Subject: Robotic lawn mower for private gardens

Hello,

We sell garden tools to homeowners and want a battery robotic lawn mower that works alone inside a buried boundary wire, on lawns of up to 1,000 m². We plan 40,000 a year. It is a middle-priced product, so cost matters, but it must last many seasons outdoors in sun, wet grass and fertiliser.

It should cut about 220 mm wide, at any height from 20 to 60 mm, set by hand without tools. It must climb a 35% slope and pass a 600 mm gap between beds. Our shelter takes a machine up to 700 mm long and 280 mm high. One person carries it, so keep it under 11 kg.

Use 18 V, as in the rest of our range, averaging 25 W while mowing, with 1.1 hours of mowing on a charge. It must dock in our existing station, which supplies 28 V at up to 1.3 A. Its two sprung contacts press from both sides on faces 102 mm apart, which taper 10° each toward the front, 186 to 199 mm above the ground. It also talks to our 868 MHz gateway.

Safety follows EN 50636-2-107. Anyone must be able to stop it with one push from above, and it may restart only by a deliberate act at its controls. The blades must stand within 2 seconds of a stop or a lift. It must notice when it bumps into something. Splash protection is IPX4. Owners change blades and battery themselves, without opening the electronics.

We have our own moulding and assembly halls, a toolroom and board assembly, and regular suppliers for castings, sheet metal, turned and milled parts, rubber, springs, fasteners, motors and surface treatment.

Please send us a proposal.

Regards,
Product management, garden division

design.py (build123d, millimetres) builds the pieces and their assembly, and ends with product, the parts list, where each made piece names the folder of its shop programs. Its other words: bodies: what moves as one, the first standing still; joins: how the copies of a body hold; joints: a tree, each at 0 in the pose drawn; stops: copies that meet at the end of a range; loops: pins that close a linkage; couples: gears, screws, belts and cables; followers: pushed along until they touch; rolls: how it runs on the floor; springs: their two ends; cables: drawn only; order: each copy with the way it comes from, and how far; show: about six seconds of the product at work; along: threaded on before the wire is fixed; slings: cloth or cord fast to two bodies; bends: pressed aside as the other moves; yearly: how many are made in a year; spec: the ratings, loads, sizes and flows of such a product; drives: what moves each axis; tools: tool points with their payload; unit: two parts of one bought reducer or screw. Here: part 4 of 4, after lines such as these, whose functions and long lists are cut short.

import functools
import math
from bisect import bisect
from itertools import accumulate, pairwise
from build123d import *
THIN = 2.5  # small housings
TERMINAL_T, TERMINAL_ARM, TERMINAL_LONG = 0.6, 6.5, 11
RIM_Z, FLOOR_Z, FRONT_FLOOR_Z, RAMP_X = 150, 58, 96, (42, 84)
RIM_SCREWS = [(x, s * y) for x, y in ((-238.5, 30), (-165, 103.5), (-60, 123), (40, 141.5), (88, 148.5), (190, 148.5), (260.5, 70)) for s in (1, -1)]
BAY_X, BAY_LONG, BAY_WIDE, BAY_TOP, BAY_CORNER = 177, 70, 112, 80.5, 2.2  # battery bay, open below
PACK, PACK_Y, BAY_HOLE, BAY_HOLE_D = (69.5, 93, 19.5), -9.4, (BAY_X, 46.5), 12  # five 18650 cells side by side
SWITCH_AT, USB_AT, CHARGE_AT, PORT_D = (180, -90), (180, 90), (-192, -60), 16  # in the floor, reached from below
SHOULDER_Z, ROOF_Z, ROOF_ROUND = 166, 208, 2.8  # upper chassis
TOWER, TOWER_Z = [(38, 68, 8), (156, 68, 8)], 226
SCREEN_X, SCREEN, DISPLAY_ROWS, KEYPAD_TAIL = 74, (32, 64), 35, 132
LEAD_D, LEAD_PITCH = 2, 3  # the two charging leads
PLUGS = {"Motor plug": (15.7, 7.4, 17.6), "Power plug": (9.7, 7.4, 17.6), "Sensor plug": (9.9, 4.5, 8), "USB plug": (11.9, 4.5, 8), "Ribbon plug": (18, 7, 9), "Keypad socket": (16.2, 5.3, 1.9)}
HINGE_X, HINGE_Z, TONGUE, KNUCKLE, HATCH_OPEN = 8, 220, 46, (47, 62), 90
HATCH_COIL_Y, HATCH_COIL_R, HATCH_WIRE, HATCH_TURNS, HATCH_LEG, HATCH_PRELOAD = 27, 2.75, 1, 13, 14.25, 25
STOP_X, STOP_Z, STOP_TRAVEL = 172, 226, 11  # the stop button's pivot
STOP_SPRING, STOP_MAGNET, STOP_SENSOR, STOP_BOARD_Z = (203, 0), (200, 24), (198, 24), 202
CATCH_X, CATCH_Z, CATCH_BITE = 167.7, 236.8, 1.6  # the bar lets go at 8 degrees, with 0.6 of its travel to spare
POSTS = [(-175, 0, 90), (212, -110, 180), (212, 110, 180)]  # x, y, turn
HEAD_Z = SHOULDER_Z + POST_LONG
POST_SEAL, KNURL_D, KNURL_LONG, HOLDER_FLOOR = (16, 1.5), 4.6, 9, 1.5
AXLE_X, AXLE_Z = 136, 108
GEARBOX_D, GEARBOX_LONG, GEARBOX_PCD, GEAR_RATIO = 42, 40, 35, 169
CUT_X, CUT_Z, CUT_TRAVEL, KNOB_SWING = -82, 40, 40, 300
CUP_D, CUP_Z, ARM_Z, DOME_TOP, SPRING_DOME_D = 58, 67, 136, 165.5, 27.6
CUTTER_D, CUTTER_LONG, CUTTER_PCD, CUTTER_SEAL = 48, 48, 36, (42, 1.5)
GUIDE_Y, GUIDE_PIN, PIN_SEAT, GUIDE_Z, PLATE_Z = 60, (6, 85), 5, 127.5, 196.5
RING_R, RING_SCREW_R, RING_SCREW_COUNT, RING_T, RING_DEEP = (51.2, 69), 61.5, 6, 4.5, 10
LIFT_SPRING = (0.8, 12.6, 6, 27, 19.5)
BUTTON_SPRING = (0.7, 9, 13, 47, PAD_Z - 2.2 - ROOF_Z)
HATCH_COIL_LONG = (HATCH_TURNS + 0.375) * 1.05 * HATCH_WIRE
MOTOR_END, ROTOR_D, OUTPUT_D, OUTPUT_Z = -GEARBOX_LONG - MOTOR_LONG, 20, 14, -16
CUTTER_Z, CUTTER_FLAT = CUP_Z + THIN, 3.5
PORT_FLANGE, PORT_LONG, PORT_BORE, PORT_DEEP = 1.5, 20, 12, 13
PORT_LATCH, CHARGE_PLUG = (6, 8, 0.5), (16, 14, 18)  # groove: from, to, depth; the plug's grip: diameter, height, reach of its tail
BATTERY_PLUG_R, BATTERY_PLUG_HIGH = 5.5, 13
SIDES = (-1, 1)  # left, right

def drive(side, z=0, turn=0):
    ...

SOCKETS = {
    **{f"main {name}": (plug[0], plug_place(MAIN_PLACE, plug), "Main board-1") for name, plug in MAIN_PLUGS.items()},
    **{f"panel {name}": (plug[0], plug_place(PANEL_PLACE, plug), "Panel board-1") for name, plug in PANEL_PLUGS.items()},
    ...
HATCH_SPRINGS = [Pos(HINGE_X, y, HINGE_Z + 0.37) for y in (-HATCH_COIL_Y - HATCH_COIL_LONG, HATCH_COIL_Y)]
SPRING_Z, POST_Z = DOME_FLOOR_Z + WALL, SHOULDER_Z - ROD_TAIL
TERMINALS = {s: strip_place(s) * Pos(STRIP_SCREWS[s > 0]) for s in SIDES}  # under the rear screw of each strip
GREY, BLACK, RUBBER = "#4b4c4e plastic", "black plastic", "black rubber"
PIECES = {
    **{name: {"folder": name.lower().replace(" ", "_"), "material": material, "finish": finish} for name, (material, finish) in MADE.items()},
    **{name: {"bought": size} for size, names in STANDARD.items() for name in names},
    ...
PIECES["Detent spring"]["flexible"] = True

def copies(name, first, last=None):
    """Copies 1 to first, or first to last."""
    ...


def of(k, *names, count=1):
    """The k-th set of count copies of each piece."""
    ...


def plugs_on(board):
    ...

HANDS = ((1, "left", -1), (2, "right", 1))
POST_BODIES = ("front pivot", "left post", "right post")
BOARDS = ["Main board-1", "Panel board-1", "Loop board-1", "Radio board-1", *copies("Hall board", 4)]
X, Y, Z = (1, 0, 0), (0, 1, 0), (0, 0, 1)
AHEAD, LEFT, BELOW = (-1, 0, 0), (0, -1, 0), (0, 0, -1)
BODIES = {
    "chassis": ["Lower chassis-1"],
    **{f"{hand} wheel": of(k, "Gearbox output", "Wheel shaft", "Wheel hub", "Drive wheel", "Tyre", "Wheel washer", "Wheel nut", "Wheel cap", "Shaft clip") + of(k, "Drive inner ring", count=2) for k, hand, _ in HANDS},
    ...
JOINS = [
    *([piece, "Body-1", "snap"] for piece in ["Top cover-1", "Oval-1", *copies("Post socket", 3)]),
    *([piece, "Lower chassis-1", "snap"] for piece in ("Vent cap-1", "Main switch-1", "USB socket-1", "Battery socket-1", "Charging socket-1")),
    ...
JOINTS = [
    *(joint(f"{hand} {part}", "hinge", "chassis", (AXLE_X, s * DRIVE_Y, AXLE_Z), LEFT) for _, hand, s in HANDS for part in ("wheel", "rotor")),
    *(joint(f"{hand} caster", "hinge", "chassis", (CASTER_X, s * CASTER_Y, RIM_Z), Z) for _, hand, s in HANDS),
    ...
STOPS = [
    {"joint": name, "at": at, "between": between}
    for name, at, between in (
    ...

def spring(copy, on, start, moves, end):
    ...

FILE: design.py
LOWER_LEG = Vector(HATCH_LEG - HATCH_COIL_R, 0, -HATCH_LEG - HATCH_COIL_R) / math.sqrt(2) + (0, HATCH_COIL_LONG, 0)
SPRINGS = [
    *(spring(f"Height spring-{k}", "chassis", (CUT_X, s * GUIDE_Y, SPRING_Z), "carriage", (CUT_X, s * GUIDE_Y, DOME_TOP - THIN)) for k, _, s in HANDS),
    *(spring(f"Hatch spring-{k}", "chassis", p.position + LOWER_LEG, "hatch", p.position + (HATCH_LEG, 0, HATCH_COIL_R)) for k, p in enumerate(HATCH_SPRINGS, 1)),
    spring("Button spring-1", "chassis", (*STOP_SPRING, ROOF_Z), "stop button", (*STOP_SPRING, ROOF_Z + BUTTON_SPRING[4])),
    spring("Lift spring-1", "front rod", (*POSTS[0][:2], POST_Z + HOLDER_FLOOR), "chassis", (*POSTS[0][:2], POST_Z + HOLDER_FLOOR + LIFT_SPRING[4])),
]


def socket(name, side=0):
    """Where a lead leaves a plug, and which way."""
    piece, place, _ = SOCKETS[name]
    mouth = place * Pos(side, 0, PLUGS[piece][2])
    return "chassis", mouth.position, mouth.z_axis.direction


def cable(d, finish, start, *way):
    """From a plug or terminal (body, place, way out), through places (x, y, z, and body if not the chassis), to another."""
    *between, end = way
    points = [Vector(start[1]), *(Vector(p[:3]) for p in between), Vector(end[1])]
    ways = [Vector(start[2]), *((b - p).normalized() + (p - a).normalized() for a, p, b in zip(points, points[1:], points[2:])), -Vector(end[2])]
    bodies = [start[0], *(p[3] if len(p) > 3 else "chassis" for p in between), end[0]]
    return {"d": d, "finish": finish, "through": [[body, tuple(p), tuple(w.normalized())] for body, p, w in zip(bodies, points, ways)]}


def charging_leads(s):
    """One pole: from its strip down to the plug, with slack for the body's float; and from the socket to the main board."""
    (x, y), gap, (_, high, reach) = CHARGE_AT, s * LEAD_PITCH / 2, CHARGE_PLUG
    tab = ("body", (TERMINALS[s] * Pos(0, -TERMINAL_ARM, -TERMINAL_LONG)).position, BELOW)
    plug = ("chassis", (x - reach, y + gap, FRONT_FLOOR_Z - PORT_FLANGE - high / 2), AHEAD)
    outside = [(-260, 14 * s, 150, "body"), (-272, gap - 4, 122, "body"), (-264, gap - 32, 96), (-238, gap - 54, 88)]
    inside = [(x + 10, y + gap - 6, 130), (-155, gap - 80, 120), (-120, gap - 88, 106), (-95, gap - 90, 106), (-20, gap - 102, 106), (60, gap - 100, 128), (136, gap - 70, 140), (188, gap - 66, 114)]
    finish = "red plastic" if s > 0 else BLACK
    return cable(LEAD_D, finish, tab, *outside, plug), cable(LEAD_D, finish, ("chassis", (x, y + gap, FRONT_FLOOR_Z + PORT_LONG), Z), *inside, socket("main charge", gap))


def put(pieces, way=Z, travel=30, **more):
    return {"put": [pieces] if isinstance(pieces, str) else pieces, "from": way, "travel": travel, **more}


def group(name, first, *steps):
    return {"group": name, "steps": [{"put": [first] if isinstance(first, str) else first}, *steps]}


def bearing(name, k, way, travel=20):
    return put(of(k, f"{name} inner ring", f"{name} outer ring"), way, travel)


def fit_caster(k, hand, s):
    locks, washers, halves, screws = (of(k, name, count=n) for name, n in (("Lock washer", 2), ("Caster washer", 2), ("Caster half", 2), ("Caster screw", 4)))
    return [
        bearing("Caster", 2 * k - 1, BELOW), put(of(k, "Caster spacer"), Z, 35), bearing("Caster", 2 * k, Z),
        group(f"{hand} caster wheel", halves[0], put(of(k, "Caster tyre"), LEFT), put(halves[1], LEFT), put(screws[:2], Y), put(screws[2:], LEFT)),
        group(f"{hand} caster", of(k, "Caster spindle"), put(of(k, "Grip ring"), LEFT, 45), put(washers[0], LEFT, 45), put(f"@{hand} caster wheel", LEFT, 45), put(washers[1], LEFT, 10), put(locks[1], LEFT, 10), put(of(k, "Caster seal"), Z, 50), put(of(k, "Caster clip"), Z, 45)),
        put(f"@{hand} caster", BELOW, 60), put(locks[0], Z, 10),
    ]


def fit_drive(k, hand, s):
    out, inward = (0, s, 0), (0, -s, 0)
    return [
        group(
            f"{hand} drive", of(k, "Drive housing"), bearing("Drive", 2 * k - 1, inward), bearing("Drive", 2 * k, out), put(of(k, "Wheel shaft"), out, 45), put(of(k, "Shaft clip"), AHEAD, 11), put(of(k, "Shaft seal"), out, 40),
            put(of(k, "Gearbox seal", count=4), inward), put(of(k, "Wheel motor", "Wheel rotor", "Gearbox", "Gearbox output"), inward), put(of(k, "Gearbox screw", count=4), out), put(of(k, "Housing seal"), inward, 100),
        ),
        put(f"@{hand} drive", out, 110), put(of(k, "Housing screw", count=4), out),
    ]


def fit_wheel(k, hand, s):
    out = (0, s, 0)
    return [
        put(of(k, "Wheel hub"), out), group(f"{hand} wheel", of(k, "Drive wheel"), {"put": of(k, "Tyre"), "in_place": "poured"}), put(f"@{hand} wheel", out, 45),
        put(of(k, "Wheel washer"), out), put(of(k, "Wheel nut"), out), put(of(k, "Wheel cap"), out, 45),
    ]


def fit_board(board, way, *more):
    """Its plugs are soldered on first."""
    return group(board, board, *(put(plug, BELOW if "Hall" in board else way, 10) for plug in plugs_on(board)), *more)


ORDER = [
    {"put": ["Lower chassis-1"]},
    *(step for hand in HANDS for step in fit_caster(*hand)),
    put("Vent filter-1"), put(["Vent cap-1", "Main switch-1", "USB socket-1", "Battery socket-1", "Charging socket-1"], BELOW, 45), put("Service plug-1", BELOW),
    *(step for hand in HANDS for step in fit_drive(*hand)),
    # The pins guide the springs, and the carriage finds them as it sinks under its own weight; the drum is captive in the guide
    put(copies("Guide pin", 2)), put(copies("Height spring", 2), Z, 90),
    group("carriage", "Motor cup-1", put("Cutter seal-1", Z, 100), put(["Cutter motor-1", "Cutter rotor-1"], Z, 100), put(copies("Cutter screw", 3), BELOW)), put("@carriage", Z, 120),
    group("guide", "Height guide-1", put("Height drum-1", BELOW, 110), put("Drum clip-1", Z, 40), put("Detent spring-1"), put("Detent screw-1")),
    put("@guide", Z, 90), put(copies("Guide screw", 4), Z, 90),
    put("Bellows-1", BELOW, 70), put("Bellows clamp-1", BELOW), put("Bellows ring-1", BELOW, 70), put(copies("Ring screw", RING_SCREW_COUNT), BELOW),
    fit_board("Loop board-1", Z), put("@Loop board-1", Z, 50), put(copies("Loop screw", 2), Z, 50),
    fit_board("Main board-1", AHEAD), put("@Main board-1", Z, 110), put(copies("Board clip", 2)), put(copies("Clip screw", 2)),
    *(fit_board(board, BELOW) for board in BOARDS[3:]),
    fit_board("Panel board-1", BELOW, put("Display-1", Z, 10)),
    *(group(f"magnet {k}", of(k, "Magnet holder"), put(of(k, "Magnet"), BELOW, 10)) for k in (1, 2, 3)),
    *(group(f"rod {k}", of(k, "Post rod"), put(of(k, "Post clip"), LEFT if k == 1 else X, 12)) for k in (1, 2, 3)),
    group("button", "Stop button-1", put("Button magnet-1", BELOW, 10)),
    group("hatch", "Hatch-1", put("Hatch magnet-1", BELOW, 25), put(copies("Hatch spring", 2), BELOW, 20)),
    group(
        "upper chassis", "Upper chassis-1",
        put(copies("Post pivot", 3)), put(copies("Post seal", 3)), put(copies("Post retainer", 3)), put(copies("Retainer screw", 6)), put(copies("Post boot", 3)),
        *(put(f"@rod {k}", Z, 60) for k in (1, 2, 3)), put(copies("Post gaiter", 3), Z, 35), put(copies("Post clip", 4, 5), Y, 10), put("Lift spring-1", BELOW, 40), *(put(f"@magnet {k}", BELOW) for k in (1, 2, 3)),
        put("Keypad-1"), put("Button spring-1"), put("@button"), put("Button pin-1", Y, 40), put(copies("Bezel seal", 2)), put("Stop bezel-1", Z, 45), put(copies("Bezel screw", 2), BELOW),
        *(put(f"@{board}", BELOW, 70) for board in [BOARDS[1], *BOARDS[3:]]), put(copies("Panel screw", 4) + copies("Radio screw", 2) + copies("Sensor screw", 8), BELOW),
        # The hatch, with the springs in their seats, is set on and pinned open, where they are wound only 25 degrees
        {"put": ["@hatch"], "path": [(-CATCH_BITE, 0, 0), (0, 0, 45)]}, put("Hinge pin-1", LEFT, 40), put("Hinge pin-2", Y, 40),
    ),
    put("Sealing cord-1"), put("@upper chassis", Z, 120), put(copies("Rim screw", len(RIM_SCREWS))), put("Drum seal-1"), put("Height knob-1"),
    group("battery hatch", "Battery hatch-1", put(copies("Battery pad", 2), Z, 10)),
    put("Battery-1", BELOW), put("Battery gasket-1", BELOW), put("@battery hatch", BELOW), put(copies("Battery screw", 4), BELOW),
    *(step for hand in HANDS for step in fit_wheel(*hand)),
    put("Disc hub-1", BELOW), put("Set screw-1", AHEAD, 15),
    group("disc", "Blade disc-1", put(copies("Blade insert", 3), Z, 15), *(put(copies(name, 3), BELOW, 15) for name in ("Blade", "Blade screw"))), put("@disc", BELOW), put(copies("Disc screw", 3), BELOW),
    group(
        "body", "Body-1", put(copies("Post socket", 3), BELOW, 20), put("Charging strip-1", LEFT, 40), put("Charging strip-2", Y, 40), put(copies("Strip terminal", 2), BELOW), put(copies("Strip screw", 4), BELOW),
        put("Smoked lid-1"), put("Oval-1"), put("Top cover-1", Z, 60),
    ),
    put("@body", Z, 220), put("Charging plug-1", BELOW),
]

# Rails and what they feed
#   18 V (15 to 20.7 V): battery, 6.3 A fuse, main switch; 1.4 A mowing, 6.1 A peak. The pack's four poles: plus, two minus, thermistor.
#   28 V, 1.1 A: the dock, through the strips and the charging plug, to a step-down charger on the main board (1.33 A, 20.7 V, 0 to 45 C).
#   5 V, 0.5 A: step-down converter on the main board, off under 14 V; the motors' Hall sensors, and the panel through the ribbon.
#   3.3 V, 0.3 A: a regulator on each of main and panel board; controllers, tilt sensor, loop amplifiers, display, radio, Hall boards.
#   Left wheel, right wheel (limited to 1.5 A each) and cutter (3 A): an 8 A three-phase driver each on the main board; an
#   eight-core loom each carries the phases and the Hall sensors.
#   Stop button, lift and collision: magnets, north pole up, over the Hall boards; a four-core lead each to the panel board.
#   The button's sensor gives 2.28 V at rest, trips at 2.65 V (5 degrees) and gives 3 V where the hatch lets go (8 degrees).
#   The front sensor trips under 10 mT, at 7 of the 10 mm of lift; a post that is tilted to its stop leaves it 14 mT.
#   Hatch: its magnet over a Hall switch on the panel board.
#   Stop button, lift or open hatch clear a latch on the panel board, and the stop line in the ribbon stays down until the start
#   key is pressed and the hatch then shut. While it is down all three drivers short their windings, whatever the controllers do:
#   the disc (5.6e-4 kg m2) draws 6.9 A at first, slows with a time constant of 0.33 s, and stands after 1.5 s.
#   Boundary wire: two upright coils on the loop board, a four-core lead to the main board, which carries the upright rear coil.
KEYPAD_MOUTH = ("chassis", (SOCKETS["keypad"][1] * Pos(0, -PLUGS["Keypad socket"][1] / 2, PLUGS["Keypad socket"][2] / 2)).position, X)
CABLES = [
    *(cable(5, RUBBER, ("chassis", drive(s, MOTOR_END).position, (0, -s, 0)), (AXLE_X + 10, s * 36, 116), (175, s * 27, 143), socket(f"main {hand} motor")) for _, hand, s in HANDS),
    cable(5, RUBBER, ("carriage", (CUT_X, 0, CUTTER_Z + CUTTER_LONG), Z), (CUT_X + 6, 0, 137, "carriage"), (CUT_X + 28, 0, 146, "carriage"), (CUT_X + 44, 0, 146, "carriage"), (-16, 0, 160), (6, 0, 152), (12, 0, 122), (33, 0, 106), (90, 0, 108), (170, 0, 140), socket("main cutter")),
    cable(3, "red plastic", ("chassis", (BAY_X - 31.5, PACK_Y + PACK[1] / 2, BAY_TOP - 10), Y), (BAY_X - 21, BAY_HOLE[1], BAY_TOP - 10), ("chassis", (BAY_X - BATTERY_PLUG_R, BAY_HOLE[1], BAY_TOP - 10), AHEAD)),
    cable(4, "red plastic", ("chassis", (*BAY_HOLE, BAY_TOP + BATTERY_PLUG_HIGH), Z), (BAY_X + 1, 49, 120), (190, 56, 146), socket("main battery")),
    cable(4, "red plastic", ("chassis", (*SWITCH_AT, FLOOR_Z + 17), Z), (184, -86, 110), socket("main switch")),
    cable(3, RUBBER, ("chassis", (*USB_AT, FLOOR_Z + PORT_LONG), Z), (186, 82, 101), socket("main usb")),
    *(lead for s in SIDES for lead in charging_leads(s)),
    cable(3, "grey plastic", socket("loop"), (-193, 28, 136), (-165, 62, 122), (-120, 88, 106), (-20, 102, 106), (60, 100, 128), (136, 76, 140), (200, 68, 130), socket("main loop")),
    cable(1.2, "grey plastic", socket("main panel"), (200, -55, 155), (130, -44, 156), (70, -34, 160), (60, -27, 170), (75, -25, 178), (125, -25, 182), socket("panel main")),
    cable(1.2, "grey plastic", socket("radio"), (22, -46, 177), (48, -29, 181), socket("panel radio")),
    # The keypad's tail passes its slot and the panel board's rear edge, and is plugged in from below
    cable(0.4, "grey plastic", ("chassis", (KEYPAD_TAIL, 0, TOWER_Z), BELOW), (KEYPAD_TAIL, 0, 221.5), (137, 0, 217), (146, 0, 217), (150.3, 0, 211), (150, 0, 194), (145, 0, 188), (140, 0, 194), (139, 0, 204), KEYPAD_MOUTH),
    cable(2.5, BLACK, socket("front sensor"), (-169, 35, 103), (-158, 50, 112), (-132, 72, 138), (-82, 86, 150), (0, 78, 164), (45, 36, 184), socket("panel front post")),
    *(cable(2.5, BLACK, socket(f"{hand} sensor"), (177, s * 108, 102), (167, s * 104, 113), (163, s * 92, 146), (128, s * 58, 180), socket(f"panel {hand} post")) for _, hand, s in HANDS),
    cable(2.5, BLACK, socket("stop sensor"), (186, 45, 178), (152, 29, 182), socket("panel stop")),
]

product = {
    "name": "Robotic lawn mower",
    "yearly": 40000,
    "pieces": PIECES,
    "bodies": BODIES,
    "joins": JOINS,
    "joints": JOINTS,
    "stops": STOPS,
    "loops": [{"between": ["body", name], "type": "ball", "at": (x, y, HEAD_Z), "axis": Z} for name, (x, y, _) in zip(POST_BODIES[1:], POSTS[1:])],
    "couples": [{"follows": f"{hand} rotor", "drive": f"{hand} wheel", "ratio": GEAR_RATIO, "between": of(k, "Wheel rotor", "Gearbox output"), "unit": True} for k, hand, _ in HANDS],
    "followers": [{"joint": "height", "between": ["Motor cup-1", "Height drum-1"], "toward": 1}],
    "drives": [
        *({"joint": f"{hand} wheel", "by": of(k, "Wheel motor", "Wheel rotor"), "rated": 2.5, "peak": 4.5, "speed": 200} for k, hand, _ in HANDS),
        {"joint": "cutter", "by": ["Cutter motor-1", "Cutter rotor-1"], "rated": 0.1, "peak": 0.18, "speed": 2300 * 6},
    ],
    "tools": [{"on": "Blade disc-1", "at": (CUT_X, 0, CUT_Z), "payload_kg": 0}],
    "rolls": {"along": AHEAD, "wheels": [[f"{hand} {name}", f"{tyre}-{k}"] for k, hand, _ in HANDS for name, tyre in (("wheel", "Tyre"), ("caster wheel", "Caster tyre"))]},
    "springs": SPRINGS,
    "bends": [["Detent spring-1", "Height drum-1"]],
    # Rubber bellows, gaiter and boots, which flex between two bodies
    "slings": [["Bellows-1", "chassis", "carriage"], ["Post gaiter-1", "chassis", "front rod"], *([f"Post boot-{k}", "chassis", name] for k, name in enumerate(POST_BODIES, 1))],
    "cables": CABLES,
    "order": ORDER,
    "show": [
        {"move": {"lid": 85}, "seconds": 0.5},
        {"move": {"knob": 100}, "seconds": 0.7},
        {"move": {"lid": 0}, "seconds": 0.4},
        {"move": {"roll": 800, "cutter": 2520}, "seconds": 2.2, "steady": True},
        {"move": {"roll": 500, "left caster": 180, "right caster": -180, "cutter": 3960}, "seconds": 1.2, "steady": True},
        {"move": {"stop button": STOP_TRAVEL}, "seconds": 0.3},
        {"move": {"hatch": HATCH_OPEN}, "seconds": 0.7},
    ],
    "spec": {"size": [630, 510, 250], "grams": 9800, "volts": 18, "watts": 25, "ip": 4, "run_hours": 1.1},
}
